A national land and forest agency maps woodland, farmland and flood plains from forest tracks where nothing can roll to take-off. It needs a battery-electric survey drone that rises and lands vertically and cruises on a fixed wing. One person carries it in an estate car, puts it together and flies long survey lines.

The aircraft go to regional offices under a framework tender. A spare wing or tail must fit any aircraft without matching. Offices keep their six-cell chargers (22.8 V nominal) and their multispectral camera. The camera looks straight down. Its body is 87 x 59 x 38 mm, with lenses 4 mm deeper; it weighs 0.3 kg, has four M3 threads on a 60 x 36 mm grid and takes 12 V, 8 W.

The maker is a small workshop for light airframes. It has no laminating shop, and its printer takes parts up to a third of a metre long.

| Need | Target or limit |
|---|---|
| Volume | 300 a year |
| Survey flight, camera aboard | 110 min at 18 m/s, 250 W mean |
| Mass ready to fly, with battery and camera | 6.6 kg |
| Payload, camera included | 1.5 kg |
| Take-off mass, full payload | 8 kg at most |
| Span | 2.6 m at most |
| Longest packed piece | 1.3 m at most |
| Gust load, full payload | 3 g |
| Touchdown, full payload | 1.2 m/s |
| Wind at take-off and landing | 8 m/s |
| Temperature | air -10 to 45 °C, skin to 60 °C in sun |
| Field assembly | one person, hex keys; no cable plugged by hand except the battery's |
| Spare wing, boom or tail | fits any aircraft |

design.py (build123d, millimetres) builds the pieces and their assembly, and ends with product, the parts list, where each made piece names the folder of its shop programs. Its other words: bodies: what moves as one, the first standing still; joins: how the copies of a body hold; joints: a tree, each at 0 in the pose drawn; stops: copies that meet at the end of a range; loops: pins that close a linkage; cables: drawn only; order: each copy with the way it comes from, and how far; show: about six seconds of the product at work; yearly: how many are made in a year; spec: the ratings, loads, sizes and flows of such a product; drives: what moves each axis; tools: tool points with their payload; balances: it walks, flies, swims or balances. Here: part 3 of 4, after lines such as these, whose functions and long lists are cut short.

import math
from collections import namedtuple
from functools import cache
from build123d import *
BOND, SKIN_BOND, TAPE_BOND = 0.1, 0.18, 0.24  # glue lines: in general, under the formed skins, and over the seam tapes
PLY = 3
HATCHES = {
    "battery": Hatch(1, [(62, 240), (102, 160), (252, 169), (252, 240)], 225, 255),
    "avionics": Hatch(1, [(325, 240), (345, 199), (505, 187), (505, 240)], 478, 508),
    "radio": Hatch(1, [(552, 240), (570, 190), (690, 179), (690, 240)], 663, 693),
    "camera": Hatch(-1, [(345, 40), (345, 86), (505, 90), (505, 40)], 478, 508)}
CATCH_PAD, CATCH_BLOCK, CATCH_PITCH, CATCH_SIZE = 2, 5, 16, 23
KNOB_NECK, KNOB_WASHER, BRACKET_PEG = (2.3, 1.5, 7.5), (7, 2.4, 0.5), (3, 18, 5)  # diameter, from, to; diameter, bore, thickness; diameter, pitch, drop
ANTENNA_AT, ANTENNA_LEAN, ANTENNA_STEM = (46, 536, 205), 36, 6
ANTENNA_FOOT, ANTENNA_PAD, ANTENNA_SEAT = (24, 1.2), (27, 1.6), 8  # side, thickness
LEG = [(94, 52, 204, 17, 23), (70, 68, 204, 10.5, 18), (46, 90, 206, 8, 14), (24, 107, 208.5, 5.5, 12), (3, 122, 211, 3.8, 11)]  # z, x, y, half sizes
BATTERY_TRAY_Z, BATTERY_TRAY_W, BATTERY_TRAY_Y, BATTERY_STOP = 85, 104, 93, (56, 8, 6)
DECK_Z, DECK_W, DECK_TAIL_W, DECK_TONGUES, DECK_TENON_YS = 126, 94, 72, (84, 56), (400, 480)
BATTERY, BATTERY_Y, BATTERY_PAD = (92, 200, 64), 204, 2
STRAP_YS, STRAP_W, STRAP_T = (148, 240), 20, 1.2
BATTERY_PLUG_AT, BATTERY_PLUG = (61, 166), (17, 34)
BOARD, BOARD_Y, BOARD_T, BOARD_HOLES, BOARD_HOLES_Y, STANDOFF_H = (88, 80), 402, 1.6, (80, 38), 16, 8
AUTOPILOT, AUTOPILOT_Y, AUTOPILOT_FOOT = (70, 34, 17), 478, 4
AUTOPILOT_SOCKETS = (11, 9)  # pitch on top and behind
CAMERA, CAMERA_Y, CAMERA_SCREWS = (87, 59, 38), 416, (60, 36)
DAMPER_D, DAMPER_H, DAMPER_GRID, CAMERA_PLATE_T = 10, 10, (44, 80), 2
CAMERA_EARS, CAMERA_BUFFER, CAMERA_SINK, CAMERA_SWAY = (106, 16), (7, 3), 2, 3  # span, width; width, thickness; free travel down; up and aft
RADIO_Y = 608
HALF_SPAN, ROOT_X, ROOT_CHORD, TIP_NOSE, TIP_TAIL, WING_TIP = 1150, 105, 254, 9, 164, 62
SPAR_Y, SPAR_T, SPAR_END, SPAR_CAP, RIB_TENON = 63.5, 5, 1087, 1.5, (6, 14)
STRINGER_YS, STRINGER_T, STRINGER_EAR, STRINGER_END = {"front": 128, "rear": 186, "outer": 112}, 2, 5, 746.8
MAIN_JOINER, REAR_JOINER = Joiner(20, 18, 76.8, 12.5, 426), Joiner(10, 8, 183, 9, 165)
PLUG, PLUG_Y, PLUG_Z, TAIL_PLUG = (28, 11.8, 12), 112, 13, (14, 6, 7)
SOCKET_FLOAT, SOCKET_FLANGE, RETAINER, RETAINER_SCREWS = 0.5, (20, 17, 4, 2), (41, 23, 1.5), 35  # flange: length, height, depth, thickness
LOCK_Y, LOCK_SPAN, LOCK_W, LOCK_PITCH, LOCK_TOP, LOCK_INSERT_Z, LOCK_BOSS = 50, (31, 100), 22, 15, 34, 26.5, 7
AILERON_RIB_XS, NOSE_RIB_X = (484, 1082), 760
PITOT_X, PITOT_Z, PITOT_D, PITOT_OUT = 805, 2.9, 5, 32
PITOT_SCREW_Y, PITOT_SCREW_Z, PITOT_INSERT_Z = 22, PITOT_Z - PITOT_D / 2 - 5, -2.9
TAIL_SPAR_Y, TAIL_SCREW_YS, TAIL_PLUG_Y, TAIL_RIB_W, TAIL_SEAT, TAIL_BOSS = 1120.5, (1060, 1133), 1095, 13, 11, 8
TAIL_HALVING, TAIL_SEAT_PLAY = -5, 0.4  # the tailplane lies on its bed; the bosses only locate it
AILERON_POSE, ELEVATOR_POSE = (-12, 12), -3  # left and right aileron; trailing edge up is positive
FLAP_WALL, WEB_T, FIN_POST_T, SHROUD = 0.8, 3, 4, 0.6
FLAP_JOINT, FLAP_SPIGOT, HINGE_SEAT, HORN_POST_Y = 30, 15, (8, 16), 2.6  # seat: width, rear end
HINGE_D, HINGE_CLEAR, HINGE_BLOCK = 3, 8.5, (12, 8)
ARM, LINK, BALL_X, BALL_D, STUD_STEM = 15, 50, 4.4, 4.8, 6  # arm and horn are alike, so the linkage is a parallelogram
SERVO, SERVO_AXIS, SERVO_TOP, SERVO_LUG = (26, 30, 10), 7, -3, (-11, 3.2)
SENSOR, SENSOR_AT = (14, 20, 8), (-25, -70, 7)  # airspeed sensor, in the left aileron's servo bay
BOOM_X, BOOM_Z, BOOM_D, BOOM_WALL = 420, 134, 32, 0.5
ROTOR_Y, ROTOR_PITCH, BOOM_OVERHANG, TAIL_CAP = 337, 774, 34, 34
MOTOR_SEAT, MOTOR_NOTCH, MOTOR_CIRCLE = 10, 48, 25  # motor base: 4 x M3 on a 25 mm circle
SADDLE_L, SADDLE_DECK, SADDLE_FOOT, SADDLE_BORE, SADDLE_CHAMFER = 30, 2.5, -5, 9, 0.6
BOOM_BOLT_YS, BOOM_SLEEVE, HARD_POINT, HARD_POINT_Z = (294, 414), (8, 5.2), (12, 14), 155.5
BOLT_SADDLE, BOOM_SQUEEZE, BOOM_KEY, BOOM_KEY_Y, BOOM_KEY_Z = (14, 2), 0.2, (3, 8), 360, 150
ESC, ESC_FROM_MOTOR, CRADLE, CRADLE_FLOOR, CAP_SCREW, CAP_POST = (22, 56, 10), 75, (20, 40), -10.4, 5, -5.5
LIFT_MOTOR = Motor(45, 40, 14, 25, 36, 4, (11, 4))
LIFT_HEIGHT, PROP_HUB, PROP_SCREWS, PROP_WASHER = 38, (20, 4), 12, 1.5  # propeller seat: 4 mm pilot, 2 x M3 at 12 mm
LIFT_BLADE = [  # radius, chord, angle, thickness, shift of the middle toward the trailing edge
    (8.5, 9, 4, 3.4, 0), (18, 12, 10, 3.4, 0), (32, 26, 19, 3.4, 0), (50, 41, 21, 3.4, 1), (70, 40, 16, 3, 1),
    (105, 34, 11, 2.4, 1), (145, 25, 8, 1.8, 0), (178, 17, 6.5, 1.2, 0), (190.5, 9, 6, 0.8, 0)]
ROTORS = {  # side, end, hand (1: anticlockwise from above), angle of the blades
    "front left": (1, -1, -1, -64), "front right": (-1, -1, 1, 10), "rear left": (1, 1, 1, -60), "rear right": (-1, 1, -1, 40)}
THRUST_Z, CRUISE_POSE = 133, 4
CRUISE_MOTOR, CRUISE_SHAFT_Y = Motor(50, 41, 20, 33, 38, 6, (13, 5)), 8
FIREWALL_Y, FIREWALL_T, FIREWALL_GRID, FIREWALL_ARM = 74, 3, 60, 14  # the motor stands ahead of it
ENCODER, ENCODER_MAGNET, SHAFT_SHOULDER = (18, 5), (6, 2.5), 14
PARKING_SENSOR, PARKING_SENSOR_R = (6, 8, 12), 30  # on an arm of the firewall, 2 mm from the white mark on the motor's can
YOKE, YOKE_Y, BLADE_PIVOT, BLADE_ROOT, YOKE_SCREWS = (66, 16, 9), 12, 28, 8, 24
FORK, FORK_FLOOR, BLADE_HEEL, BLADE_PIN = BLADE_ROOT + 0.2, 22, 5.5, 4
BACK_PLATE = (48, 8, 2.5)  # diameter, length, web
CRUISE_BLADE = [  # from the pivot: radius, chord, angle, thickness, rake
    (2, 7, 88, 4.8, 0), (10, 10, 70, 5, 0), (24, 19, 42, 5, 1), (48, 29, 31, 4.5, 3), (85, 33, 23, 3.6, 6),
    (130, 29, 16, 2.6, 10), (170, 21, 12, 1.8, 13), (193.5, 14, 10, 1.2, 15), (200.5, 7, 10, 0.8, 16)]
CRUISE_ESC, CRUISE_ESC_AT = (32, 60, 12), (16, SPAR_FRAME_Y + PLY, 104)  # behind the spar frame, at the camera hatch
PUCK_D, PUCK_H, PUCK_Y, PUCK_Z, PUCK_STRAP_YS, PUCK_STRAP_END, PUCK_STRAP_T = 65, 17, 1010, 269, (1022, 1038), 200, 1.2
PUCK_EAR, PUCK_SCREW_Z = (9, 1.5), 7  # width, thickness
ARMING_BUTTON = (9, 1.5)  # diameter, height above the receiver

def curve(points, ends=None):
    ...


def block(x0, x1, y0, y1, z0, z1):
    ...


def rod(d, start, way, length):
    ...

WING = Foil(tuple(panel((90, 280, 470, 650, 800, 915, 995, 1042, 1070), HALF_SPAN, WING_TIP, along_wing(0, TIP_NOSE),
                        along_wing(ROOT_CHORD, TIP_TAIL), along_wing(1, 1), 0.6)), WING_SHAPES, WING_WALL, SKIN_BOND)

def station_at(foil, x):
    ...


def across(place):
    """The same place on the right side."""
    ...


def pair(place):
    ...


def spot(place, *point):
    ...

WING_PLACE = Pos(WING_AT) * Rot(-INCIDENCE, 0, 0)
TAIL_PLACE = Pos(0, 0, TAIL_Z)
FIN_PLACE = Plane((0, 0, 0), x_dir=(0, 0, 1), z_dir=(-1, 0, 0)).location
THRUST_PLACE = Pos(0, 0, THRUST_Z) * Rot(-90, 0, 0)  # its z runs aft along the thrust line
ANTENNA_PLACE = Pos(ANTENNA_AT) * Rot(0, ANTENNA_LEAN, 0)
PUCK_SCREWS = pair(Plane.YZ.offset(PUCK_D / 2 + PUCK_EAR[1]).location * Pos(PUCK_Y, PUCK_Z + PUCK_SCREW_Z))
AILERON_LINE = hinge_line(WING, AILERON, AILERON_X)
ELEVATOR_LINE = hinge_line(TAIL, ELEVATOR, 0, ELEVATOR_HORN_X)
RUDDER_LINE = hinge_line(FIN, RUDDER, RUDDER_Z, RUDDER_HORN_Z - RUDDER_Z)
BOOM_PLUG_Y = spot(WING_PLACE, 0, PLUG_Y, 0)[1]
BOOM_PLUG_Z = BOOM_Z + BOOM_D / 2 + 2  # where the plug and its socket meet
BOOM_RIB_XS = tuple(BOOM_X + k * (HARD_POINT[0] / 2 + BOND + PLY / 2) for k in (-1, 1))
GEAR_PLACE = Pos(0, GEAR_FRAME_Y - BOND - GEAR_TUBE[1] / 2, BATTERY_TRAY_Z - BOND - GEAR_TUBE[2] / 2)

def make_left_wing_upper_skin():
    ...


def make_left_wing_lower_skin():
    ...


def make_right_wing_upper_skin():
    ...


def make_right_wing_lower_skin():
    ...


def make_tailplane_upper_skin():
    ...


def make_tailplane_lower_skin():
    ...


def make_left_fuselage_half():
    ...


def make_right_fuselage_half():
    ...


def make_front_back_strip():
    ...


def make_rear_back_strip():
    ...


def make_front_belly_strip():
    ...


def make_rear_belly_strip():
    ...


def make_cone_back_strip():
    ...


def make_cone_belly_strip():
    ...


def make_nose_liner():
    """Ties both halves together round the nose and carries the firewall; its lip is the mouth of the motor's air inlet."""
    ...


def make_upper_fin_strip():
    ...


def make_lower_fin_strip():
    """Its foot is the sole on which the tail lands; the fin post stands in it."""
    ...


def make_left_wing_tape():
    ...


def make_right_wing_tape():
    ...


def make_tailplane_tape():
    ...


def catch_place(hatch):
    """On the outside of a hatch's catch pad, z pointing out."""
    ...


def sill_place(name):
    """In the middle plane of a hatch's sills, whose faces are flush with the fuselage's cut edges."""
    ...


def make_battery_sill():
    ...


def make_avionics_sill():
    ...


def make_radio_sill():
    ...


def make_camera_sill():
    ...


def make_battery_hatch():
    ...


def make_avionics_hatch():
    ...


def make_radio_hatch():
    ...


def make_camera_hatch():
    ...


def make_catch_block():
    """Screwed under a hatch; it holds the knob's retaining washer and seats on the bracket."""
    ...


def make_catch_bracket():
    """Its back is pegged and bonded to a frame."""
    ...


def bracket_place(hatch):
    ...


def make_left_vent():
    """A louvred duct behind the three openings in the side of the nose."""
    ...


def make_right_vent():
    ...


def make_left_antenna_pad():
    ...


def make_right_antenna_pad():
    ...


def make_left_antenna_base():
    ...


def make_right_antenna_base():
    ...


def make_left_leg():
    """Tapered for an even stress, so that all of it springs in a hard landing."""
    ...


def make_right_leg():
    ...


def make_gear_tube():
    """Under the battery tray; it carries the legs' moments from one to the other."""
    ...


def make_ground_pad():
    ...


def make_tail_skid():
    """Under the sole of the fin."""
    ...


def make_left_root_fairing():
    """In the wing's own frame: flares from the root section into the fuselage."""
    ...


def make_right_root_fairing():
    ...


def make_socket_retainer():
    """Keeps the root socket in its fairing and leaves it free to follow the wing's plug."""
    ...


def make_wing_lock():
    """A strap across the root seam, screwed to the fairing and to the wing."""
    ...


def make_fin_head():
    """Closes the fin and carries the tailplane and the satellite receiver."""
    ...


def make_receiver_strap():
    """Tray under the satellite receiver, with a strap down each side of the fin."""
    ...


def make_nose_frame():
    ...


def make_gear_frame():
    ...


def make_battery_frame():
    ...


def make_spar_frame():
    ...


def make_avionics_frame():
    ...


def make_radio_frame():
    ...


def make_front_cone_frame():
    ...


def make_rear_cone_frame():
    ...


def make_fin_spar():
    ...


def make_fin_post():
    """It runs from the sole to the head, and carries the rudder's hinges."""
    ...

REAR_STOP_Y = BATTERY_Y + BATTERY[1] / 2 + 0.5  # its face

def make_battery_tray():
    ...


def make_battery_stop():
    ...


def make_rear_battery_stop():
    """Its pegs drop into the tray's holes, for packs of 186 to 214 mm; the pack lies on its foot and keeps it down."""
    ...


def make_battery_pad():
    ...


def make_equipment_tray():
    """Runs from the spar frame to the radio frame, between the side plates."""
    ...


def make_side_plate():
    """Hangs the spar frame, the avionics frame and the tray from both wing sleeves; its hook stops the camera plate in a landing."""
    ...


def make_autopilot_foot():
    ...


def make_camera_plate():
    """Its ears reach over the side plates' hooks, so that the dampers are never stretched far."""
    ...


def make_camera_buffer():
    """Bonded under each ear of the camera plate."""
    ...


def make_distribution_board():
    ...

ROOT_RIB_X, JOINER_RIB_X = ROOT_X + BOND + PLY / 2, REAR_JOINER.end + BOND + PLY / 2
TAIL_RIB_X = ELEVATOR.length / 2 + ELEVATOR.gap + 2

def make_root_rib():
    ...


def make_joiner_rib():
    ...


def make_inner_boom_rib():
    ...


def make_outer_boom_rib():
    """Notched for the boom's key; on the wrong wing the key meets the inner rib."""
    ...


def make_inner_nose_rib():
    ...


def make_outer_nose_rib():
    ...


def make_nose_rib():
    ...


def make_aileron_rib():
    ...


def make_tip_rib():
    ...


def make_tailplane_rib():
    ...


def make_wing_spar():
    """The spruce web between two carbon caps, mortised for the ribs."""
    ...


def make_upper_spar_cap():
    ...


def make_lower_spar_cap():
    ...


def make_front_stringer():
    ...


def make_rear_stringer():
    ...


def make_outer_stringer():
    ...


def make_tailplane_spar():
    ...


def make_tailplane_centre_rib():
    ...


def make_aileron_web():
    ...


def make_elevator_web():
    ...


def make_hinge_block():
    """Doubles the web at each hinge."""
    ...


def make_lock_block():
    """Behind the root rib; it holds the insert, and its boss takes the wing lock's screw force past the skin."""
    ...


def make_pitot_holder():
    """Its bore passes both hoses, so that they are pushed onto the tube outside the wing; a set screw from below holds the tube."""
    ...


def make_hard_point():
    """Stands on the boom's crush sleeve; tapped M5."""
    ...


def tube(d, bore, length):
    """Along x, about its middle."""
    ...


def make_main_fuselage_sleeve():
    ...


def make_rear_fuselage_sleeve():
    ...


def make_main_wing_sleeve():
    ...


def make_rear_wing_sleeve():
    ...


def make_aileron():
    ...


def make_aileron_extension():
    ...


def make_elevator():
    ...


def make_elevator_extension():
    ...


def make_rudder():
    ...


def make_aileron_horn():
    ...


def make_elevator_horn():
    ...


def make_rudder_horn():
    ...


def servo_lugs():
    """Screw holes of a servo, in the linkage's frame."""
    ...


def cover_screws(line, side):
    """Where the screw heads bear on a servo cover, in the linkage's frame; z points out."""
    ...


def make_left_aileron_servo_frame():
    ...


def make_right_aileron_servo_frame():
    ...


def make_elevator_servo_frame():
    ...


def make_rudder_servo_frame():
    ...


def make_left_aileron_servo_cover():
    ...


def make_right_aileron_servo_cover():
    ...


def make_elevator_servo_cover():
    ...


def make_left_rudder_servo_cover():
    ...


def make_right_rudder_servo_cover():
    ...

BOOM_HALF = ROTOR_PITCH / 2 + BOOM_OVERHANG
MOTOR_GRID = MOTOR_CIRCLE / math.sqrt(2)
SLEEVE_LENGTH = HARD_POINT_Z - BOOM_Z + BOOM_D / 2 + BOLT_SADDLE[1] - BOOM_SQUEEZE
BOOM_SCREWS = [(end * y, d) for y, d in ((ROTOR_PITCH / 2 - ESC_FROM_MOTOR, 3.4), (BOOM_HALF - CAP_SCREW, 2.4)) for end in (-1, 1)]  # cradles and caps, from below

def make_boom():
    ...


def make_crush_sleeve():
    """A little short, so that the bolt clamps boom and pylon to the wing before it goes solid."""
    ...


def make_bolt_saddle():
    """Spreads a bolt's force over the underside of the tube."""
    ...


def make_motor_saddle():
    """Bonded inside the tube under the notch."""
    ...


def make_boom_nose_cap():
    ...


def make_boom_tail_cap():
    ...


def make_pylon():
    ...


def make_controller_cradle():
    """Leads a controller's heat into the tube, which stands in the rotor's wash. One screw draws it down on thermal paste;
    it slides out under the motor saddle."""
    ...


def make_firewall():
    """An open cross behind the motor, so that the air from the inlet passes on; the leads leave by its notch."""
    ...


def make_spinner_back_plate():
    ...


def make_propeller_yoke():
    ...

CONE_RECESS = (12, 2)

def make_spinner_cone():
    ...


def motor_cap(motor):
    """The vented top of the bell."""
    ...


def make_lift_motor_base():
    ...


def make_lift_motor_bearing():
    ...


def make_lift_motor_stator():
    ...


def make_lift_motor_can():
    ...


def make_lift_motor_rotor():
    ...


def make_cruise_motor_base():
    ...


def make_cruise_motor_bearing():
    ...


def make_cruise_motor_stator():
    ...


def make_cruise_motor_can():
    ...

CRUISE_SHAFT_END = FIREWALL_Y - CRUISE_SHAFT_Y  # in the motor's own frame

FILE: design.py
SHAFT_FLAT = 0.5


def make_cruise_motor_rotor():
    """The spinner's screw draws cone, yoke and back plate against its shoulder."""
    radius, seat = CRUISE_MOTOR.shaft / 2, FIREWALL_Y - YOKE_Y - YOKE[2]
    with BuildPart() as rotor:
        add(motor_cap(CRUISE_MOTOR))
        add(rod(2 * radius, (0, 0, 0.2), (0, 0, 1), CRUISE_SHAFT_END - 0.2))
        chamfer(rotor.edges().group_by(Axis.Z)[-1], 0.5)
        add(rod(SHAFT_SHOULDER, (0, 0, seat - BACK_PLATE[2]), (0, 0, -1), 11))
        add(rod(9, (0, 0, 0.2), (0, 0, 1), 0.6))  # retaining ring
        add(block(-radius, radius, SHAFT_FLAT - radius, -radius, seat, seat + YOKE[2]), mode=Mode.SUBTRACT)
        add(rod(3, (0, 0, CRUISE_SHAFT_END), (0, 0, -1), 7), mode=Mode.SUBTRACT)
    return rotor.part


def make_encoder():
    return case((ENCODER[0], ENCODER[0], ENCODER[1]), ENCODER[0] / 2 - 0.5)


def make_parking_sensor():
    return case(PARKING_SENSOR)


def pin(d, length):
    with BuildPart() as piece:
        Cylinder(d / 2, length, align=(Align.CENTER, Align.CENTER, Align.MIN))
    return piece.part


def washer(d, bore, thick):
    with BuildPart() as ring:
        add(pin(d, thick))
        Hole(bore / 2)
    return ring.part


BLADE_THREAD = 7


def make_blade_screw():
    """The blade turns on its plain shoulder; the nut is tightened against the shoulder's end."""
    with BuildPart() as bolt:
        add(screw(3, YOKE[1] + BLADE_THREAD, 7, 3))
        Cylinder(BLADE_PIN / 2 - 0.015, YOKE[1], align=(Align.CENTER, Align.CENTER, Align.MAX))
    return bolt.part


def blade(rows, hand):
    """Along x; it lifts toward +z while it moves toward hand * y. rows: radius, chord, angle, thickness, y, z."""
    radii, sections = [row[0] for row in rows], []
    lines = [Edge.make_spline([row[k:k + 3] for row in rows], parameters=radii).geom_adaptor() for k in (0, 3)]
    for station in range(21):
        (r, chord, angle), (thick, y, z) = (Vector(line.Value(radii[0] + (radii[-1] - radii[0]) * station / 20)) for line in lines)
        place, turns = Pos(r, -hand * y, z) * Rot(hand * angle, 0, 0), [k * math.pi / 6 for k in range(7)]
        arch = max(min(0.04 * chord, 0.15 * (chord - 2 * thick)), 0)
        point = lambda t, side: spot(place, 0, hand * chord / 2 * math.cos(t),
                                     side * thick / 2 * math.sin(t) * (1 + 0.35 * math.cos(t)) + arch * (math.sin(t) ** 2 - 0.5))
        sections.append(Wire([curve([point(t, side) for t in turns[::side]]) for side in (1, -1)]))
    return Solid.make_loft(sections)


def lift_propeller(hand):
    middle = PROP_HUB[1] / 2
    one = blade([(*row, middle + row[0] / 50) for row in LIFT_BLADE], hand)
    with BuildPart() as propeller:
        Cylinder(PROP_HUB[0] / 2, PROP_HUB[1], align=(Align.CENTER, Align.CENTER, Align.MIN))
        add([one, one.moved(Rot(0, 0, 180))])
        Hole(LIFT_MOTOR.shaft / 2 + 0.02, 10)
        with GridLocations(PROP_SCREWS, 0, 2, 1):
            Hole(1.55, 10)
    return propeller.part


def make_anticlockwise_propeller():
    return lift_propeller(1)


def make_clockwise_propeller():
    return lift_propeller(-1)


def make_propeller_washer():
    with BuildPart() as washer:
        with BuildSketch():
            Circle(PROP_HUB[0] / 2 - 1)
            with GridLocations(PROP_SCREWS, 0, 2, 1):
                Circle(1.6, mode=Mode.SUBTRACT)
        extrude(amount=PROP_WASHER)
    return washer.part


def make_cruise_blade():
    """About its pivot, which lies along y; it pulls toward +z."""
    with BuildPart() as one:
        Cylinder(YOKE[2] / 2, BLADE_ROOT, rotation=(90, 0, 0))
        add(block(-BLADE_HEEL, 0, -1.5, 1.5, 0, YOKE[2] / 2))
        add(blade([(*row[:4], 0, row[4]) for row in CRUISE_BLADE], 1))
        Cylinder(BLADE_PIN / 2 + 0.02, 20, rotation=(90, 0, 0), mode=Mode.SUBTRACT)
    return one.part


def make_servo_case():
    """About the output's axis, which is x; the arm turns in the plane x = 0."""
    tall, long, thick = SERVO
    with BuildPart() as case:
        add(block(SERVO_TOP - tall, SERVO_TOP, SERVO_AXIS - long, SERVO_AXIS, -thick / 2, thick / 2))
        fillet(case.edges().filter_by(Axis.X), 1.5)
        with BuildSketch():
            with Locations((SERVO_LUG[0], SERVO_AXIS - long / 2)):
                RectangleRounded(7, long + 12, 2)
            with Locations(*((x, y + LINK) for x, y in servo_lugs())):
                Circle(1.15, mode=Mode.SUBTRACT)
        extrude(amount=0.75, both=True)
        add(rod(5.1, (SERVO_TOP, 0, 0), (-1, 0, 0), 4), mode=Mode.SUBTRACT)
    return case.part


def servo_arm(sides):
    with BuildPart() as arm:
        with BuildSketch(Plane.YZ):
            Circle(3.8)
            for side in sides:
                with Locations((0, side * ARM / 2)):
                    SlotCenterToCenter(ARM, 4.6, 90)
            with Locations(*((0, side * ARM) for side in sides)):
                Circle(1, mode=Mode.SUBTRACT)
        extrude(amount=1, both=True)
        add(rod(5, (0, 0, 0), (-1, 0, 0), 3.9 - SERVO_TOP))  # splined output shaft
    return arm.part


def make_servo_arm():
    return servo_arm((1,))


def make_servo_double_arm():
    return servo_arm((1, -1))


def make_ball_stud():
    """Its M2 stem is screwed into an arm or a horn, whose face is x = 1."""
    with BuildPart() as stud:
        with Locations((BALL_X, 0, 0)):
            Sphere(BALL_D / 2, rotation=(0, 90, 0))
        with BuildSketch(Plane.YZ.offset(1)):
            RegularPolygon(2, 6, major_radius=False)
        extrude(amount=1.2)
        add(rod(2, (3, 0, 0), (-1, 0, 0), STUD_STEM + 2))
    return stud.part


LINK_EYE, LINK_SHANK, LINK_THREAD = 6.6, 14, 7


def make_ball_link():
    """Its shank points along y."""
    with BuildPart() as link:
        add(rod(LINK_EYE, (BALL_X - 1.4, 0, 0), (1, 0, 0), 2.8))
        add(rod(3.8, (BALL_X, 2.8, 0), (0, 1, 0), LINK_SHANK - 2.8))
        with Locations((BALL_X, 0, 0)):
            Sphere(BALL_D / 2 + 0.03, rotation=(0, 90, 0), mode=Mode.SUBTRACT)
        add(rod(2, (BALL_X, LINK_SHANK, 0), (0, -1, 0), LINK_THREAD), mode=Mode.SUBTRACT)
    return link.part


PUSH_ROD = 35


def make_push_rod():
    with BuildPart() as stem:
        Cylinder(1, PUSH_ROD, align=(Align.CENTER, Align.CENTER, Align.MAX))
    return stem.part


def make_hinge_fork():
    """The half of a pin hinge that is bonded into the web ahead of the hinge line."""
    with BuildPart() as fork:
        add(rod(HINGE_D - 0.1, (0, -0.5, 0), (0, -1, 0), 15))
        Cylinder(2, 3.6, rotation=(0, 90, 0))
        Cylinder(2.4, 1.3, rotation=(0, 90, 0), mode=Mode.SUBTRACT)
        Cylinder(0.5, 3.6, rotation=(0, 90, 0))
    return fork.part


def make_hinge_tongue():
    with BuildPart() as tongue:
        add(rod(HINGE_D - 0.1, (0, 2.3, 0), (0, 1, 0), HINGE_SEAT[1] - 2.3))
        for y in (6, 9, 12):  # barbs key it into the glue
            add(rod(HINGE_D, (0, y, 0), (0, 1, 0), 1) - rod(HINGE_D - 0.8, (0, y, 0), (0, 1, 0), 1), mode=Mode.SUBTRACT)
        add(block(-0.6, 0.6, 0, 3, -1.2, 1.2))
        Cylinder(2, 1.2, rotation=(0, 90, 0))
        Cylinder(0.53, 2, rotation=(0, 90, 0), mode=Mode.SUBTRACT)
    return tongue.part


def connector(size, contacts, male, play=0.1):
    """Mates at z = 0: the plug stands below, its pins reach up into the socket. contacts: x, y, diameter."""
    with BuildPart() as half:
        Box(size[1], size[0], size[2], align=(Align.CENTER, Align.CENTER, Align.MAX if male else Align.MIN))
        for x, y, d in contacts:
            add(rod(d + play * (not male), (x, y, 0), (0, 0, 1), size[2] / 2 + 0.5 * (not male)), mode=Mode.ADD if male else Mode.SUBTRACT)
        if male:
            chamfer(half.edges().group_by(Axis.Z)[-1], 0.3)
        elif play:  # funnels gather the pins
            with Locations(*((x, y) for x, y, _ in contacts[:2])):
                Cone(contacts[1][2] / 2 + 0.8, 0.3, contacts[1][2] / 2 + 0.5, align=(Align.CENTER, Align.CENTER, Align.MIN), mode=Mode.SUBTRACT)
    return half.part


POWER_CONTACTS = [(0, -10, 4.5), (0, 10, 5), *((x, y, 1) for x in (-2, 2) for y in (-4.5, -1.5, 1.5, 4.5))]
TAIL_CONTACTS, BATTERY_CONTACTS = [(0, -4, 1), (0, 0, 1), (0, 2.5, 1)], [(0, -8, 8), (0, 8, 8)]


def make_power_plug():
    return connector(PLUG, POWER_CONTACTS, True)


def make_power_socket():
    return connector(PLUG, POWER_CONTACTS, False)


def make_root_socket():
    length, high, depth, thick = SOCKET_FLANGE
    with BuildPart() as socket:
        add(make_power_socket())
        with BuildSketch(Plane.XY.offset(depth)):
            Rectangle(high, length)
            Rectangle(PLUG[1], length, mode=Mode.SUBTRACT)
        extrude(amount=thick)
    return socket.part


def make_tail_plug():
    return connector(TAIL_PLUG, TAIL_CONTACTS, True)


def make_tail_socket():
    return connector(TAIL_PLUG, TAIL_CONTACTS, False)


def make_battery_inlet():
    return connector((BATTERY_PLUG[1], BATTERY_PLUG[0], 16), BATTERY_CONTACTS, True)


def make_battery_plug():
    return connector((BATTERY_PLUG[1], BATTERY_PLUG[0], 16), BATTERY_CONTACTS, False, 0)


def case(size, corner=2.0):
    """A housed unit standing on z = 0."""
    with BuildPart() as unit:
        with BuildSketch():
            RectangleRounded(*size[:2], corner)
        extrude(amount=size[2])
        chamfer(unit.edges().group_by(Axis.Z)[-1], 0.8)
    return unit.part


def finned(size):
    """A motor controller under its heat sink."""
    with BuildPart() as unit:
        add(case(size))
        with Locations((0, 0, size[2])), GridLocations(3, 0, int(size[0] / 3) - 1, 1):
            Box(1.6, size[1], 5, mode=Mode.SUBTRACT)
    return unit.part


def make_lift_controller():
    """Its underside is its heat spreader."""
    return case(ESC)


def make_cruise_controller():
    return finned(CRUISE_ESC)


def make_battery():
    with BuildPart() as pack:
        Box(*BATTERY, align=(Align.CENTER, Align.CENTER, Align.MIN))
        fillet(pack.edges(), 3)
    return pack.part


def make_battery_strap():
    """Round the battery and its tray; z = 0 is the tray's underside."""
    high = PLY + BATTERY_PAD + BATTERY[2]
    with BuildPart() as strap:
        with BuildSketch(Plane.XZ):
            with Locations((0, high / 2)):
                RectangleRounded(BATTERY[0] + 2 * STRAP_T, high + 2 * STRAP_T, 1.5)
                RectangleRounded(BATTERY[0], high, 0.3, mode=Mode.SUBTRACT)
        extrude(amount=STRAP_W / 2, both=True)
    return strap.part


def make_autopilot():
    with BuildPart() as unit:
        add(case(AUTOPILOT, 3))
        with Locations((0, 0, AUTOPILOT[2])), GridLocations(AUTOPILOT_SOCKETS[0], 0, 6, 1):  # keyed sockets
            Box(9, 4, 4, mode=Mode.SUBTRACT)
        with Locations((0, AUTOPILOT[1] / 2, AUTOPILOT[2] / 2)), GridLocations(AUTOPILOT_SOCKETS[1], 0, 7, 1):
            Box(7, 4, 4, mode=Mode.SUBTRACT)
    return unit.part


def make_telemetry_radio():
    return case((28, 54, 13))


def make_rtk_receiver():
    return case((26, 50, 12))


def make_control_receiver():
    return case((16, 34, 9))


def make_airspeed_sensor():
    return case(SENSOR)


def make_arming_switch():
    """The button in the top of the satellite receiver."""
    with BuildPart() as button:
        add(pin(ARMING_BUTTON[0], ARMING_BUTTON[1] + 2))
        fillet(button.edges().group_by(Axis.Z)[-1], 1.2)
    return button.part


def make_camera():
    """Hangs from z = 0; five lenses look down."""
    with BuildPart() as camera:
        with BuildSketch():
            RectangleRounded(*CAMERA[:2], 6)
        extrude(amount=-CAMERA[2])
        chamfer(camera.edges().group_by(Axis.Z)[0], 2)
        with Locations((0, 0, -CAMERA[2])):
            Cylinder(6, 8)
            with GridLocations(32, 20, 2, 2):
                Cylinder(6, 8)
        with GridLocations(*CAMERA_SCREWS, 2, 2):
            Hole(1.5, 6)
    return camera.part


def make_satellite_receiver():
    with BuildPart() as puck:
        Cylinder(PUCK_D / 2, PUCK_H, align=(Align.CENTER, Align.CENTER, Align.MIN))
        fillet(puck.edges().group_by(Axis.Z)[-1], 8)
        fillet(puck.edges().group_by(Axis.Z)[0], 4)
        add(rod(ARMING_BUTTON[0] + 0.4, (0, 0, PUCK_H), (0, 0, -1), 2), mode=Mode.SUBTRACT)
        add([rod(3, (k * PUCK_D / 2, 0, PUCK_SCREW_Z), (-k, 0, 0), 6) for k in (-1, 1)], mode=Mode.SUBTRACT)
    return puck.part


def make_antenna():
    """Seats on its base at z = 0."""
    with BuildPart() as stub:
        Cylinder(5, 19, align=(Align.CENTER, Align.CENTER, Align.MIN))
        fillet(stub.edges().group_by(Axis.Z)[-1], 2.5)
        Cylinder(ANTENNA_STEM / 2, 14, align=(Align.CENTER, Align.CENTER, Align.MAX))
    return stub.part


def make_pitot_tube():
    with BuildPart() as probe:
        add(tube(PITOT_D, 1.5, PITOT_OUT + 28))
        chamfer(probe.edges().filter_by(GeomType.CIRCLE).group_by(Axis.X)[0].sort_by(SortBy.RADIUS)[-1], 1)
    return probe.part


def joiner_tube(joiner):
    with BuildPart() as piece:
        add(tube(joiner.d, joiner.bore, 2 * joiner.end - 0.6))
        chamfer(piece.edges().filter_by(GeomType.CIRCLE).group_by(SortBy.RADIUS)[-1], 0.6)
    return piece.part


def make_main_joiner():
    return joiner_tube(MAIN_JOINER)


def make_rear_joiner():
    return joiner_tube(REAR_JOINER)

def make_damper():
    """Tapped below, with a stud above. Four soft waists hang the camera at 28 Hz, a third of the propellers' rate."""
    with BuildPart() as damper:
        with BuildSketch(Plane.XZ):
            with BuildLine():
                Polyline((DAMPER_D / 2, -1), (DAMPER_D / 2, 0), (1.5, 0), (1.5, 7), (0, 7), (0, -DAMPER_H), (DAMPER_D / 2, -DAMPER_H), (DAMPER_D / 2, -7))
                ThreePointArc((DAMPER_D / 2, -7), (2.6, -4), (DAMPER_D / 2, -1))
            make_face()
        revolve(axis=Axis.Z)
        add(rod(3, (0, 0, -DAMPER_H), (0, 0, 1), 4.5), mode=Mode.SUBTRACT)
    return damper.part


def hexagon(tall, d=3, flats=5.5):
    """A nut or standoff."""
    with BuildPart() as nut:
        with BuildSketch():
            RegularPolygon(flats / 2, 6, major_radius=False)
            Circle(d / 2, mode=Mode.SUBTRACT)
        extrude(amount=tall)
    return nut.part


def make_lock_nut():
    """M3, with a nylon insert."""
    with BuildPart() as nut:
        add(hexagon(2.4))
        add(rod(5.2, (0, 0, 0), (0, 0, 1), 4))
        Hole(1.5)
    return nut.part


def make_stud_nut():
    """M2, with a nylon insert."""
    with BuildPart() as nut:
        add(hexagon(1.6, 2, 4))
        add(washer(3.8, 2, 2.2))
    return nut.part


def insert(d, length):
    with BuildPart() as bush:
        Cylinder(d / 2 + 0.5, length, align=(Align.CENTER, Align.CENTER, Align.MAX))
        Hole(d / 2)
    return bush.part


def screw(d, length, head_d, head_h, domed=False):
    """The head bears on z = 0; the shank points down."""
    with BuildPart() as bolt:
        Cylinder(d / 2, length, align=(Align.CENTER, Align.CENTER, Align.MAX))
        if head_h:
            Cylinder(head_d / 2, head_h, align=(Align.CENTER, Align.CENTER, Align.MIN))
            chamfer(bolt.edges().group_by(Axis.Z)[-1], head_h * (0.6 if domed else 0.1))
        with BuildSketch(Plane.XY.offset(head_h)):
            RegularPolygon(0.3 * d, 6, major_radius=False)
        extrude(amount=-0.35 * d, mode=Mode.SUBTRACT)
    return bolt.part


def button_screw(d, length):
    return screw(d, length, 1.9 * d, 0.55 * d, True)


def thumb_screw(d, length):
    with BuildPart() as knob:
        Cylinder(d / 2, length, align=(Align.CENTER, Align.CENTER, Align.MAX))
        Cylinder(d, 2, align=(Align.CENTER, Align.CENTER, Align.MIN))
        with BuildSketch(Plane.XY.offset(2)):
            Circle(1.4 * d)
            with PolarLocations(1.4 * d, 12):
                Circle(0.5, mode=Mode.SUBTRACT)
        extrude(amount=4)
    return knob.part


def make_hatch_knob():
    """Its neck slides in the retaining washer, so that it stays in the hatch and is the grip to lift it by."""
    d, start, end = KNOB_NECK
    with BuildPart() as knob:
        add(thumb_screw(3, 12))
        add(washer(4, d, end - start).moved(Pos(0, 0, -end)), mode=Mode.SUBTRACT)
    return knob.part


# ---------------------------------------------------------------- where the copies stand; left comes before right
HERE, OVER = Location(), Rot(180, 0, 0)


def copies(part, places):
    return [place * part for place in places]


def both(places):
    return [*places, *map(across, places)]


def grid(place, pitches):
    return [place * Pos(i * pitches[0] / 2, j * pitches[1] / 2, 0) for i in (-1, 1) for j in (-1, 1)]


def in_wings(*points):
    return both([WING_PLACE * Pos(point) for point in points])


def on_booms(*places):
    return [Pos(side * BOOM_X, ROTOR_Y, BOOM_Z) * place for side in (1, -1) for place in places]


def motor_bearings(motor, place):
    return [place * Pos(0, 0, z) for z in (1, motor.can + 2 - motor.bearing[1])]


CATCHES = [catch_place(hatch) for hatch in HATCHES.values()]
BRACKETS = [bracket_place(hatch) for hatch in HATCHES.values()]
DECK_TOP = DECK_Z + PLY
BOARD_PLACE = Pos(0, BOARD_Y, DECK_TOP + STANDOFF_H)
CAMERA_PLACE = Pos(0, CAMERA_Y, DECK_Z - DAMPER_H - CAMERA_PLATE_T)
BATTERY_PLACE = Pos(0, BATTERY_Y, BATTERY_TRAY_Z + PLY + BATTERY_PAD)
BOARD_FEET = Pos(0, BOARD_HOLES_Y, 0)
BOLT_HEADS = both([Pos(BOOM_X, y, BOOM_Z - BOOM_D / 2 - BOLT_SADDLE[1]) * OVER for y in BOOM_BOLT_YS])
INLET_PLACE = Pos(BATTERY_PLUG_AT[0], HATCHES["battery"].frame_y - 4, BATTERY_PLUG_AT[1]) * Rot(90, 0, 0)
ROOT_PLUGS = pair(WING_PLACE * Pos(ROOT_X, PLUG_Y, PLUG_Z) * Rot(0, -90, 0))
BOOM_PLUGS = pair(Pos(BOOM_X, BOOM_PLUG_Y, BOOM_PLUG_Z))
TAIL_PLUG_PLACE = TAIL_PLACE * Pos(0, TAIL_PLUG_Y, -9) * Rot(0, 180, 0)
RETAINERS = [place * Pos(0, 0, SOCKET_FLANGE[2] - 0.2) * OVER for place in ROOT_PLUGS]
PITOT_NOSE = station_at(WING, PITOT_X)[1] - PITOT_OUT

LIFT_SEATS = [Pos(side * BOOM_X, ROTOR_Y + end * ROTOR_PITCH / 2, BOOM_Z + MOTOR_SEAT) for side, end, _, _ in ROTORS.values()]
LIFT_SPINS = [seat * Rot(0, 0, row[3]) for seat, row in zip(LIFT_SEATS, ROTORS.values())]
LIFT_HUBS = [spin * Pos(0, 0, LIFT_HEIGHT) for spin in LIFT_SPINS]
ESC_SEATS = [seat * Pos(0, -row[1] * ESC_FROM_MOTOR, -MOTOR_SEAT) for seat, row in zip(LIFT_SEATS, ROTORS.values())]
UNDER_BOOM = Pos(0, 0, -BOOM_D / 2) * OVER
CRUISE_SEAT = Pos(0, 0, FIREWALL_Y) * OVER
FIREWALL_BACK = THRUST_PLACE * Pos(0, 0, FIREWALL_Y + FIREWALL_T)
PARKING_SENSOR_PLACE = THRUST_PLACE * Rot(0, 0, 135) * Pos(PARKING_SENSOR_R, 0, FIREWALL_Y - BOND) * OVER
SPINNER = THRUST_PLACE * Rot(0, 0, -CRUISE_POSE)
YOKE_HALVES = [SPINNER * Rot(0, 0, turn) * Pos(0, 0, YOKE_Y + YOKE[2] / 2) for turn in (0, 180)]

# hand is -1 where the linkage is mirrored; sides lists the faces of the surface that carry a horn
Control = namedtuple("Control", "name line place pose hand sides")
CONTROLS = [Control("left aileron", AILERON_LINE, WING_PLACE * AILERON_LINE.place, AILERON_POSE[0], 1, (1,)),
            Control("right aileron", AILERON_LINE, across(WING_PLACE * AILERON_LINE.place), AILERON_POSE[1], -1, (1,)),
            Control("elevator", ELEVATOR_LINE, TAIL_PLACE * ELEVATOR_LINE.place, ELEVATOR_POSE, 1, (1,)),
            Control("rudder", RUDDER_LINE, FIN_PLACE * RUDDER_LINE.place, 0, 1, (1, -1))]
LEFT, RIGHT, PITCH, YAW = CONTROLS
LINKS = [(control, side) for control in CONTROLS for side in control.sides]
COVERS = [(control, -side) for control, side in LINKS]
HINGES = [(control, x) for control in CONTROLS for x in control.line.flap.hinges]


def bay(control):
    return control.place * Pos(control.line.horn_x, 0, 0)


def swung(control):
    return control.place * Rot(control.pose, 0, 0)


def handed(control):
    return Rot(0, 90 - 90 * control.hand, 0)


def output(control):
    return bay(control) * Pos(0, -LINK, 0)


def ball(control, side, y):
    """On the servo's arm at y = -LINK, on the horn at y = 0; its y runs along the link."""
    return bay(control) * Pos(0, y, 0) * Pos(spot(Rot(control.pose, 0, 0), 0, 0, side * ARM)) * handed(control)


def horn_place(control, side=1):
    return swung(control) * Pos(control.line.horn_x + control.hand * (1 - STUD_STEM / 2), 0, 0) * Rot(0, 90 - 90 * side, 0)


def cover_screw_places(control, side):
    return [bay(control) * (place if control.hand > 0 else across(place)) for place in cover_screws(control.line, side)]


def about_web(y):
    """A web about its own middle plane, in the left wing and turned round in the right."""
    return [WING_PLACE * Pos(0, y, 0) * Rot(0, 0, turn) for turn in (0, 180)]


def turned_over(place):
    return [place, place * Rot(0, 180, 0)]


if __name__ == "__main__":
    assembly = Compound(children=[
        HERE * make_left_fuselage_half(),  # Left fuselage half-1
        HERE * make_right_fuselage_half(),  # Right fuselage half-1
        HERE * make_nose_liner(),  # Nose liner-1
        HERE * make_front_back_strip(),  # Front back strip-1
        HERE * make_rear_back_strip(),  # Rear back strip-1
        HERE * make_front_belly_strip(),  # Front belly strip-1
        HERE * make_rear_belly_strip(),  # Rear belly strip-1
        HERE * make_cone_back_strip(),  # Cone back strip-1
        HERE * make_cone_belly_strip(),  # Cone belly strip-1
        HERE * make_upper_fin_strip(),  # Upper fin strip-1
        HERE * make_lower_fin_strip(),  # Lower fin strip-1
        *copies(make_battery_sill(), turned_over(sill_place("battery"))),  # Battery sill
        *copies(make_avionics_sill(), turned_over(sill_place("avionics"))),  # Avionics sill
        *copies(make_radio_sill(), turned_over(sill_place("radio"))),  # Radio sill
        *copies(make_camera_sill(), turned_over(sill_place("camera"))),  # Camera sill
        HERE * make_nose_frame(),  # Nose frame-1
        HERE * make_gear_frame(),  # Gear frame-1
        HERE * make_battery_frame(),  # Battery frame-1
        HERE * make_spar_frame(),  # Spar frame-1
        HERE * make_avionics_frame(),  # Avionics frame-1
        HERE * make_radio_frame(),  # Radio frame-1
        HERE * make_front_cone_frame(),  # Front cone frame-1
        HERE * make_rear_cone_frame(),  # Rear cone frame-1
        FIN_PLACE * make_fin_post(),  # Fin post-1
        FIN_PLACE * make_fin_spar(),  # Fin spar-1
        HERE * make_battery_tray(),  # Battery tray-1
        HERE * make_equipment_tray(),  # Equipment tray-1
        *copies(make_side_plate(), pair(Pos((DECK_W + PLY) / 2, 0, 0))),  # Side plate
        GEAR_PLACE * make_gear_tube(),  # Gear tube-1
        HERE * make_left_vent(),  # Left vent-1
        HERE * make_right_vent(),  # Right vent-1
        HERE * make_left_antenna_pad(),  # Left antenna pad-1
        HERE * make_right_antenna_pad(),  # Right antenna pad-1
        HERE * make_left_antenna_base(),  # Left antenna base-1
        HERE * make_right_antenna_base(),  # Right antenna base-1
        *copies(make_antenna(), pair(ANTENNA_PLACE * Pos(0, 0, ANTENNA_SEAT))),  # Antenna
        HERE * make_left_leg(),  # Left leg-1
        HERE * make_right_leg(),  # Right leg-1
        *copies(make_ground_pad(), pair(Pos(*LEG[-1][1:3], 0))),  # Ground pad
        HERE * make_tail_skid(),  # Tail skid-1
        WING_PLACE * make_left_root_fairing(),  # Left root fairing-1
        WING_PLACE * make_right_root_fairing(),  # Right root fairing-1
        HERE * make_fin_head(),  # Fin head-1
        HERE * make_receiver_strap(),  # Receiver strap-1
        Pos(0, PUCK_Y, PUCK_Z) * make_satellite_receiver(),  # Satellite receiver-1
        Pos(0, PUCK_Y, PUCK_Z + PUCK_H - 2) * make_arming_switch(),  # Arming switch-1
        *copies(button_screw(3, 6), PUCK_SCREWS),  # Receiver screw
        HERE * make_battery_hatch(),  # Battery hatch-1
        HERE * make_avionics_hatch(),  # Avionics hatch-1
        HERE * make_radio_hatch(),  # Radio hatch-1
        HERE * make_camera_hatch(),  # Camera hatch-1
        *copies(make_catch_block(), CATCHES),  # Catch block
        *copies(screw(2.2, 6.5, 4.2, 1.8, True), [at for catch in CATCHES for at in grid(catch, (CATCH_PITCH,) * 2)]),  # Catch screw
        *copies(make_hatch_knob(), CATCHES),  # Hatch knob
        *copies(washer(*KNOB_WASHER), [catch * Pos(0, 0, -CATCH_PAD - KNOB_WASHER[2] - 0.1) for catch in CATCHES]),  # Knob washer
        *copies(make_catch_bracket(), BRACKETS),  # Catch bracket
        *copies(insert(3, 4), BRACKETS),  # Catch insert
        BATTERY_PLACE * Pos(0, 0, -BATTERY_PAD) * make_battery_pad(),  # Battery pad-1
        BATTERY_PLACE * Pos(0, -(BATTERY[1] + BATTERY_STOP[1]) / 2 - 0.5, -BATTERY_PAD) * make_battery_stop(),  # Battery stop-1
        Pos(0, REAR_STOP_Y, BATTERY_TRAY_Z + PLY) * make_rear_battery_stop(),  # Rear battery stop-1
        BATTERY_PLACE * make_battery(),  # Battery-1
        *copies(make_battery_strap(), [Pos(0, y, BATTERY_TRAY_Z) for y in STRAP_YS]),  # Battery strap
        INLET_PLACE * make_battery_inlet(),  # Battery inlet-1
        INLET_PLACE * make_battery_plug(),  # Battery plug-1
        BOARD_PLACE * make_distribution_board(),  # Distribution board-1
        *copies(hexagon(STANDOFF_H), grid(Pos(0, BOARD_Y, DECK_TOP) * BOARD_FEET, BOARD_HOLES)),  # Standoff
        *copies(button_screw(3, 6), grid(Pos(0, BOARD_Y, DECK_Z) * BOARD_FEET * OVER, BOARD_HOLES) + grid(BOARD_PLACE * BOARD_FEET * Pos(0, 0, BOARD_T), BOARD_HOLES)),  # Board screw
        *copies(make_autopilot_foot(), grid(Pos(0, AUTOPILOT_Y, DECK_TOP), (52, 20))),  # Autopilot foot
        Pos(0, AUTOPILOT_Y, DECK_TOP + AUTOPILOT_FOOT) * make_autopilot(),  # Autopilot-1
        Pos(-26, RADIO_Y, DECK_TOP) * make_telemetry_radio(),  # Telemetry radio-1
        Pos(0, RADIO_Y, DECK_TOP) * make_control_receiver(),  # Control receiver-1
        Pos(26, RADIO_Y, DECK_TOP) * make_rtk_receiver(),  # RTK receiver-1
        *copies(make_damper(), grid(Pos(0, CAMERA_Y, DECK_Z), DAMPER_GRID)),  # Damper
        *copies(make_lock_nut(), grid(Pos(0, CAMERA_Y, DECK_TOP), DAMPER_GRID)),  # Damper nut
        CAMERA_PLACE * make_camera_plate(),  # Camera plate-1
        *copies(make_camera_buffer(), pair(CAMERA_PLACE * Pos((DECK_W + PLY) / 2, 0, -CAMERA_BUFFER[1]))),  # Camera buffer
        CAMERA_PLACE * make_camera(),  # Camera-1
        *copies(button_screw(3, 6), grid(CAMERA_PLACE * Pos(0, 0, CAMERA_PLATE_T), CAMERA_SCREWS) + grid(CAMERA_PLACE * OVER, DAMPER_GRID)),  # Camera screw
        Pos(CRUISE_ESC_AT) * Rot(-90, 0, 90) * make_cruise_controller(),  # Cruise controller-1
        THRUST_PLACE * make_firewall(),  # Firewall-1
        THRUST_PLACE * CRUISE_SEAT * make_cruise_motor_base(),  # Cruise motor base-1
        *copies(make_cruise_motor_bearing(), motor_bearings(CRUISE_MOTOR, THRUST_PLACE * CRUISE_SEAT)),  # Cruise motor bearing
        THRUST_PLACE * CRUISE_SEAT * make_cruise_motor_stator(),  # Cruise motor stator-1
        SPINNER * CRUISE_SEAT * make_cruise_motor_can(),  # Cruise motor can-1
        SPINNER * CRUISE_SEAT * make_cruise_motor_rotor(),  # Cruise motor rotor-1
        *copies(button_screw(3, 8), grid(FIREWALL_BACK, (MOTOR_GRID,) * 2)),  # Cruise motor screw
        *copies(button_screw(3, 8), grid(FIREWALL_BACK, (FIREWALL_GRID,) * 2)),  # Firewall screw
        *copies(insert(3, 4), grid(THRUST_PLACE * Pos(0, 0, FIREWALL_Y), (FIREWALL_GRID,) * 2)),  # Firewall insert
        SPINNER * Pos(0, 0, FIREWALL_Y - 0.15) * pin(*ENCODER_MAGNET),  # Encoder magnet-1
        FIREWALL_BACK * Pos(0, 0, BOND) * make_encoder(),  # Encoder-1
        PARKING_SENSOR_PLACE * make_parking_sensor(),  # Parking sensor-1
        SPINNER * make_propeller_yoke(),  # Propeller yoke-1
        *copies(screw(4, 5, 0, 0), [half * Pos(0, CRUISE_MOTOR.shaft / 2 + 5 - flat, 0) * Rot(-90, 0, 0) for half, flat in zip(YOKE_HALVES, (SHAFT_FLAT, 0))]),  # Set screw
        *copies(make_cruise_blade(), [half * Pos(BLADE_PIVOT, 0, 0) * OVER for half in YOKE_HALVES]),  # Cruise blade
        *copies(make_blade_screw(), [half * Pos(BLADE_PIVOT, YOKE[1] / 2, 0) * Rot(-90, 0, 0) for half in YOKE_HALVES]),  # Blade screw
        *copies(make_lock_nut(), [half * Pos(BLADE_PIVOT, -YOKE[1] / 2, 0) * Rot(90, 0, 0) for half in YOKE_HALVES]),  # Blade nut
        SPINNER * make_spinner_back_plate(),  # Spinner back plate-1
        *copies(button_screw(3, 10), [half * Pos(YOKE_SCREWS / 2, 0, YOKE[2] / 2 + BACK_PLATE[2]) for half in YOKE_HALVES]),  # Back plate screw
        SPINNER * make_spinner_cone(),  # Spinner cone-1
        SPINNER * Pos(0, 0, CONE_RECESS[1]) * OVER * button_screw(3, 12),  # Spinner screw-1
        WING_PLACE * Pos(0, MAIN_JOINER.y, MAIN_JOINER.z) * make_main_fuselage_sleeve(),  # Main fuselage sleeve-1
        WING_PLACE * Pos(0, REAR_JOINER.y, REAR_JOINER.z) * make_rear_fuselage_sleeve(),  # Rear fuselage sleeve-1
        WING_PLACE * Pos(0, MAIN_JOINER.y, MAIN_JOINER.z) * make_main_joiner(),  # Main joiner-1
        WING_PLACE * Pos(0, REAR_JOINER.y, REAR_JOINER.z) * make_rear_joiner(),  # Rear joiner-1
        WING_PLACE * make_left_wing_upper_skin(),  # Left wing upper skin-1
        WING_PLACE * make_left_wing_lower_skin(),  # Left wing lower skin-1
        WING_PLACE * make_right_wing_upper_skin(),  # Right wing upper skin-1
        WING_PLACE * make_right_wing_lower_skin(),  # Right wing lower skin-1
        *copies(make_wing_spar(), about_web(SPAR_Y)),  # Wing spar
        *copies(make_upper_spar_cap(), about_web(SPAR_Y)),  # Upper spar cap
        *copies(make_lower_spar_cap(), about_web(SPAR_Y)),  # Lower spar cap
        *copies(make_front_stringer(), about_web(STRINGER_YS["front"])),  # Front stringer
        *copies(make_rear_stringer(), about_web(STRINGER_YS["rear"])),  # Rear stringer
        *copies(make_outer_stringer(), about_web(STRINGER_YS["outer"])),  # Outer stringer
        WING_PLACE * make_left_wing_tape(),  # Left wing tape-1
        WING_PLACE * make_right_wing_tape(),  # Right wing tape-1
        *copies(make_root_rib(), in_wings((ROOT_RIB_X, 0, 0))),  # Root rib
        *copies(make_joiner_rib(), in_wings((JOINER_RIB_X, 0, 0))),  # Joiner rib
        *copies(make_inner_boom_rib(), in_wings((BOOM_RIB_XS[0], 0, 0))),  # Inner boom rib
        *copies(make_outer_boom_rib(), in_wings((BOOM_RIB_XS[1], 0, 0))),  # Outer boom rib
        *copies(make_inner_nose_rib(), in_wings((BOOM_RIB_XS[0], 0, 0))),  # Inner nose rib
        *copies(make_outer_nose_rib(), in_wings((BOOM_RIB_XS[1], 0, 0))),  # Outer nose rib
        *copies(make_nose_rib(), in_wings((NOSE_RIB_X, 0, 0))),  # Nose rib
        *copies(make_aileron_rib(), in_wings((AILERON_RIB_XS[0], 0, 0))),  # Aileron rib
        *copies(make_tip_rib(), in_wings((AILERON_RIB_XS[1], 0, 0))),  # Tip rib
        *copies(make_aileron_web(), [LEFT.place, RIGHT.place]),  # Aileron web
        *copies(make_main_wing_sleeve(), in_wings(((ROOT_X + BOND + MAIN_JOINER.end) / 2, MAIN_JOINER.y, MAIN_JOINER.z))),  # Main wing sleeve
        *copies(make_rear_wing_sleeve(), in_wings(((ROOT_X + BOND + REAR_JOINER.end) / 2, REAR_JOINER.y, REAR_JOINER.z))),  # Rear wing sleeve
        *copies(make_hard_point(), both([Pos(BOOM_X, y, HARD_POINT_Z) for y in BOOM_BOLT_YS])),  # Hard point
        *copies(make_lock_block(), in_wings((ROOT_X + LOCK_PITCH / 2, 0, 0))),  # Lock block
        *copies(make_wing_lock(), in_wings((ROOT_X, 0, 0))),  # Wing lock
        *copies(insert(3, 4), in_wings(*((ROOT_X + k * LOCK_PITCH / 2, LOCK_Y, LOCK_INSERT_Z) for k in (-1, 1)))),  # Lock insert
        *copies(button_screw(3, 12), in_wings(*((ROOT_X + k * LOCK_PITCH / 2, LOCK_Y, LOCK_TOP) for k in (-1, 1)))),  # Lock screw
        *copies(make_power_plug(), ROOT_PLUGS + BOOM_PLUGS),  # Power plug
        *copies(make_power_socket(), BOOM_PLUGS),  # Power socket
        *copies(make_root_socket(), ROOT_PLUGS),  # Root socket
        *copies(make_socket_retainer(), RETAINERS),  # Socket retainer
        *copies(screw(2.2, 6.5, 4.2, 1.8, True), [at * Pos(0, k * RETAINER_SCREWS / 2, RETAINER[2]) for at in RETAINERS for k in (-1, 1)]),  # Retainer screw
        WING_PLACE * make_pitot_holder(),  # Pitot holder-1
        WING_PLACE * Pos(PITOT_X, PITOT_NOSE + (PITOT_OUT + 28) / 2, PITOT_Z) * Rot(0, 0, 90) * make_pitot_tube(),  # Pitot tube-1
        WING_PLACE * Pos(PITOT_X, PITOT_SCREW_Y, PITOT_INSERT_Z) * OVER * insert(3, 3),  # Pitot insert-1
        WING_PLACE * Pos(PITOT_X, PITOT_SCREW_Y, PITOT_SCREW_Z) * OVER * screw(3, 5, 0, 0),  # Pitot screw-1
        bay(LEFT) * Pos(SENSOR_AT) * make_airspeed_sensor(),  # Airspeed sensor-1
        TAIL_PLACE * make_tailplane_upper_skin(),  # Tailplane upper skin-1
        TAIL_PLACE * make_tailplane_lower_skin(),  # Tailplane lower skin-1
        TAIL_PLACE * make_tailplane_tape(),  # Tailplane tape-1
        TAIL_PLACE * Pos(0, TAIL_SPAR_Y, 0) * make_tailplane_spar(),  # Tailplane spar-1
        TAIL_PLACE * make_tailplane_centre_rib(),  # Tailplane centre rib-1
        *copies(make_tailplane_rib(), pair(TAIL_PLACE * Pos(TAIL_RIB_X, 0, 0))),  # Tailplane rib
        PITCH.place * make_elevator_web(),  # Elevator web-1
        TAIL_PLUG_PLACE * make_tail_plug(),  # Tail plug-1
        TAIL_PLUG_PLACE * make_tail_socket(),  # Tail socket-1
        *copies(insert(4, 6), [TAIL_PLACE * Pos(0, y, -TAIL_SEAT - TAIL_SEAT_PLAY) for y in TAIL_SCREW_YS]),  # Tail insert
        TAIL_PLACE * Pos(0, TAIL_SCREW_YS[0], 9) * thumb_screw(4, 25),  # Tail knob-1
        TAIL_PLACE * Pos(0, TAIL_SCREW_YS[1], 9) * button_screw(4, 25),  # Tail screw-1
        *copies(make_aileron(), [swung(LEFT), swung(RIGHT)]),  # Aileron
        *copies(make_aileron_extension(), [swung(LEFT), swung(RIGHT)]),  # Aileron extension
        *copies(make_aileron_horn(), [horn_place(LEFT), horn_place(RIGHT)]),  # Aileron horn
        swung(PITCH) * make_elevator(),  # Elevator-1
        swung(PITCH) * make_elevator_extension(),  # Elevator extension-1
        horn_place(PITCH) * make_elevator_horn(),  # Elevator horn-1
        swung(YAW) * make_rudder(),  # Rudder-1
        *copies(make_rudder_horn(), [horn_place(YAW, side) for side in YAW.sides]),  # Rudder horn
        *copies(make_hinge_block(), [control.place * Pos(x, -control.line.radius - 0.6 - (FIN_POST_T if control is YAW else WEB_T) - BOND, 0) for control, x in HINGES]),  # Hinge block
        *copies(make_hinge_fork(), [control.place * Pos(x, 0, 0) for control, x in HINGES]),  # Hinge fork
        *copies(make_hinge_tongue(), [swung(control) * Pos(x, 0, 0) for control, x in HINGES]),  # Hinge tongue
        bay(LEFT) * make_left_aileron_servo_frame(),  # Left aileron servo frame-1
        bay(RIGHT) * make_right_aileron_servo_frame(),  # Right aileron servo frame-1
        bay(PITCH) * make_elevator_servo_frame(),  # Elevator servo frame-1
        bay(YAW) * make_rudder_servo_frame(),  # Rudder servo frame-1
        bay(LEFT) * make_left_aileron_servo_cover(),  # Left aileron servo cover-1
        bay(RIGHT) * make_right_aileron_servo_cover(),  # Right aileron servo cover-1
        bay(PITCH) * make_elevator_servo_cover(),  # Elevator servo cover-1
        bay(YAW) * make_left_rudder_servo_cover(),  # Left rudder servo cover-1
        bay(YAW) * make_right_rudder_servo_cover(),  # Right rudder servo cover-1
        *copies(screw(2.2, 6.5, 4.2, 1.8, True), [at for cover in COVERS for at in cover_screw_places(*cover)]),  # Cover screw
        *copies(make_servo_case(), [output(control) * handed(control) for control in CONTROLS]),  # Servo case
        *copies(make_servo_arm(), [output(control) * Rot(control.pose, 0, 90 - 90 * control.hand) for control in CONTROLS[:3]]),  # Servo arm
        output(YAW) * make_servo_double_arm(),  # Servo double arm-1
        *copies(screw(2.2, 6.5, 4.2, 1.8, True), [bay(c) * Pos(c.hand * x, y, -0.75) * OVER for c in CONTROLS for x, y in servo_lugs()]),  # Servo screw
        *copies(make_ball_stud(), [ball(control, side, 0) for control, side in LINKS]),  # Ball stud
        *copies(make_ball_stud(), [ball(control, side, -LINK) for control, side in LINKS]),  # Arm stud
        *copies(make_stud_nut(), [ball(control, side, -LINK) * Pos(-1, 0, 0) * Rot(0, -90, 0) * Rot(0, 0, 30) for control, side in LINKS]),  # Stud nut
        *copies(make_ball_link(), [ball(control, side, y) * turn for control, side in LINKS for y, turn in ((-LINK, HERE), (0, OVER))]),  # Ball link
        *copies(make_push_rod(), [ball(control, side, -(LINK + PUSH_ROD) / 2) * Pos(BALL_X, 0, 0) * Rot(90, 0, 0) for control, side in LINKS]),  # Push rod
        *copies(hexagon(1.6, 2, 4), [ball(control, side, LINK_SHANK - LINK) * Pos(BALL_X, 0, 0) * Rot(-90, 0, 0) for control, side in LINKS]),  # Rod nut
        *copies(make_boom(), on_booms(HERE)),  # Boom
        *copies(make_pylon(), on_booms(HERE)),  # Pylon
        *copies(make_boom_nose_cap(), on_booms(Pos(0, -BOOM_HALF, 0) * Rot(0, 0, 180))),  # Boom nose cap
        *copies(make_boom_tail_cap(), on_booms(Pos(0, BOOM_HALF, 0))),  # Boom tail cap
        *copies(make_crush_sleeve(), both([Pos(BOOM_X, y, HARD_POINT_Z - SLEEVE_LENGTH / 2) * Rot(0, 90, 0) for y in BOOM_BOLT_YS])),  # Crush sleeve
        *copies(make_bolt_saddle(), both([Pos(BOOM_X, y, BOOM_Z) for y in BOOM_BOLT_YS])),  # Bolt saddle
        *copies(washer(10, 5.3, 1), BOLT_HEADS),  # Boom washer
        *copies(screw(5, 50, 8.5, 5), [at * Pos(0, 0, 1) for at in BOLT_HEADS]),  # Boom bolt
        *copies(pin(*BOOM_KEY), pair(Pos(BOOM_RIB_XS[1], BOOM_KEY_Y, BOOM_KEY_Z))),  # Boom key
        *copies(make_controller_cradle(), ESC_SEATS),  # Controller cradle
        *copies(make_lift_controller(), [seat * Pos(0, 0, CRADLE_FLOOR) for seat in ESC_SEATS]),  # Lift controller
        *copies(button_screw(3, 5), [seat * UNDER_BOOM for seat in ESC_SEATS]),  # Cradle screw
        *copies(screw(2.2, 6.5, 4.2, 1.8, True), on_booms(*(Pos(0, y, 0) * UNDER_BOOM for y, _ in BOOM_SCREWS[2:]))),  # Cap screw
        *copies(make_motor_saddle(), [seat * Pos(0, 0, -MOTOR_SEAT) for seat in LIFT_SEATS]),  # Motor saddle
        *copies(make_lift_motor_base(), LIFT_SEATS),  # Lift motor base
        *copies(make_lift_motor_bearing(), [at for seat in LIFT_SEATS for at in motor_bearings(LIFT_MOTOR, seat)]),  # Lift motor bearing

        *copies(make_lift_motor_stator(), LIFT_SEATS),  # Lift motor stator
        *copies(make_lift_motor_can(), LIFT_SPINS),  # Lift motor can
        *copies(make_lift_motor_rotor(), LIFT_SPINS),  # Lift motor rotor
        *copies(button_screw(3, 6), [at for seat in LIFT_SEATS for at in grid(seat * Pos(0, 0, -SADDLE_DECK) * OVER, (MOTOR_GRID,) * 2)]),  # Lift motor screw
        *copies(make_clockwise_propeller(), [hub for hub, row in zip(LIFT_HUBS, ROTORS.values()) if row[2] < 0]),  # Clockwise propeller
        *copies(make_anticlockwise_propeller(), [hub for hub, row in zip(LIFT_HUBS, ROTORS.values()) if row[2] > 0]),  # Anticlockwise propeller
        *copies(make_propeller_washer(), [hub * Pos(0, 0, PROP_HUB[1]) for hub in LIFT_HUBS]),  # Propeller washer
        *copies(button_screw(3, 10), [hub * Pos(k * PROP_SCREWS / 2, 0, PROP_HUB[1] + PROP_WASHER) for hub in LIFT_HUBS for k in (-1, 1)]),  # Propeller screw
    ])


# ---------------------------------------------------------------- the product
YELLOW, BLACK, CARBON = "#f2c200 paint", "black plastic", "#24262b plastic"
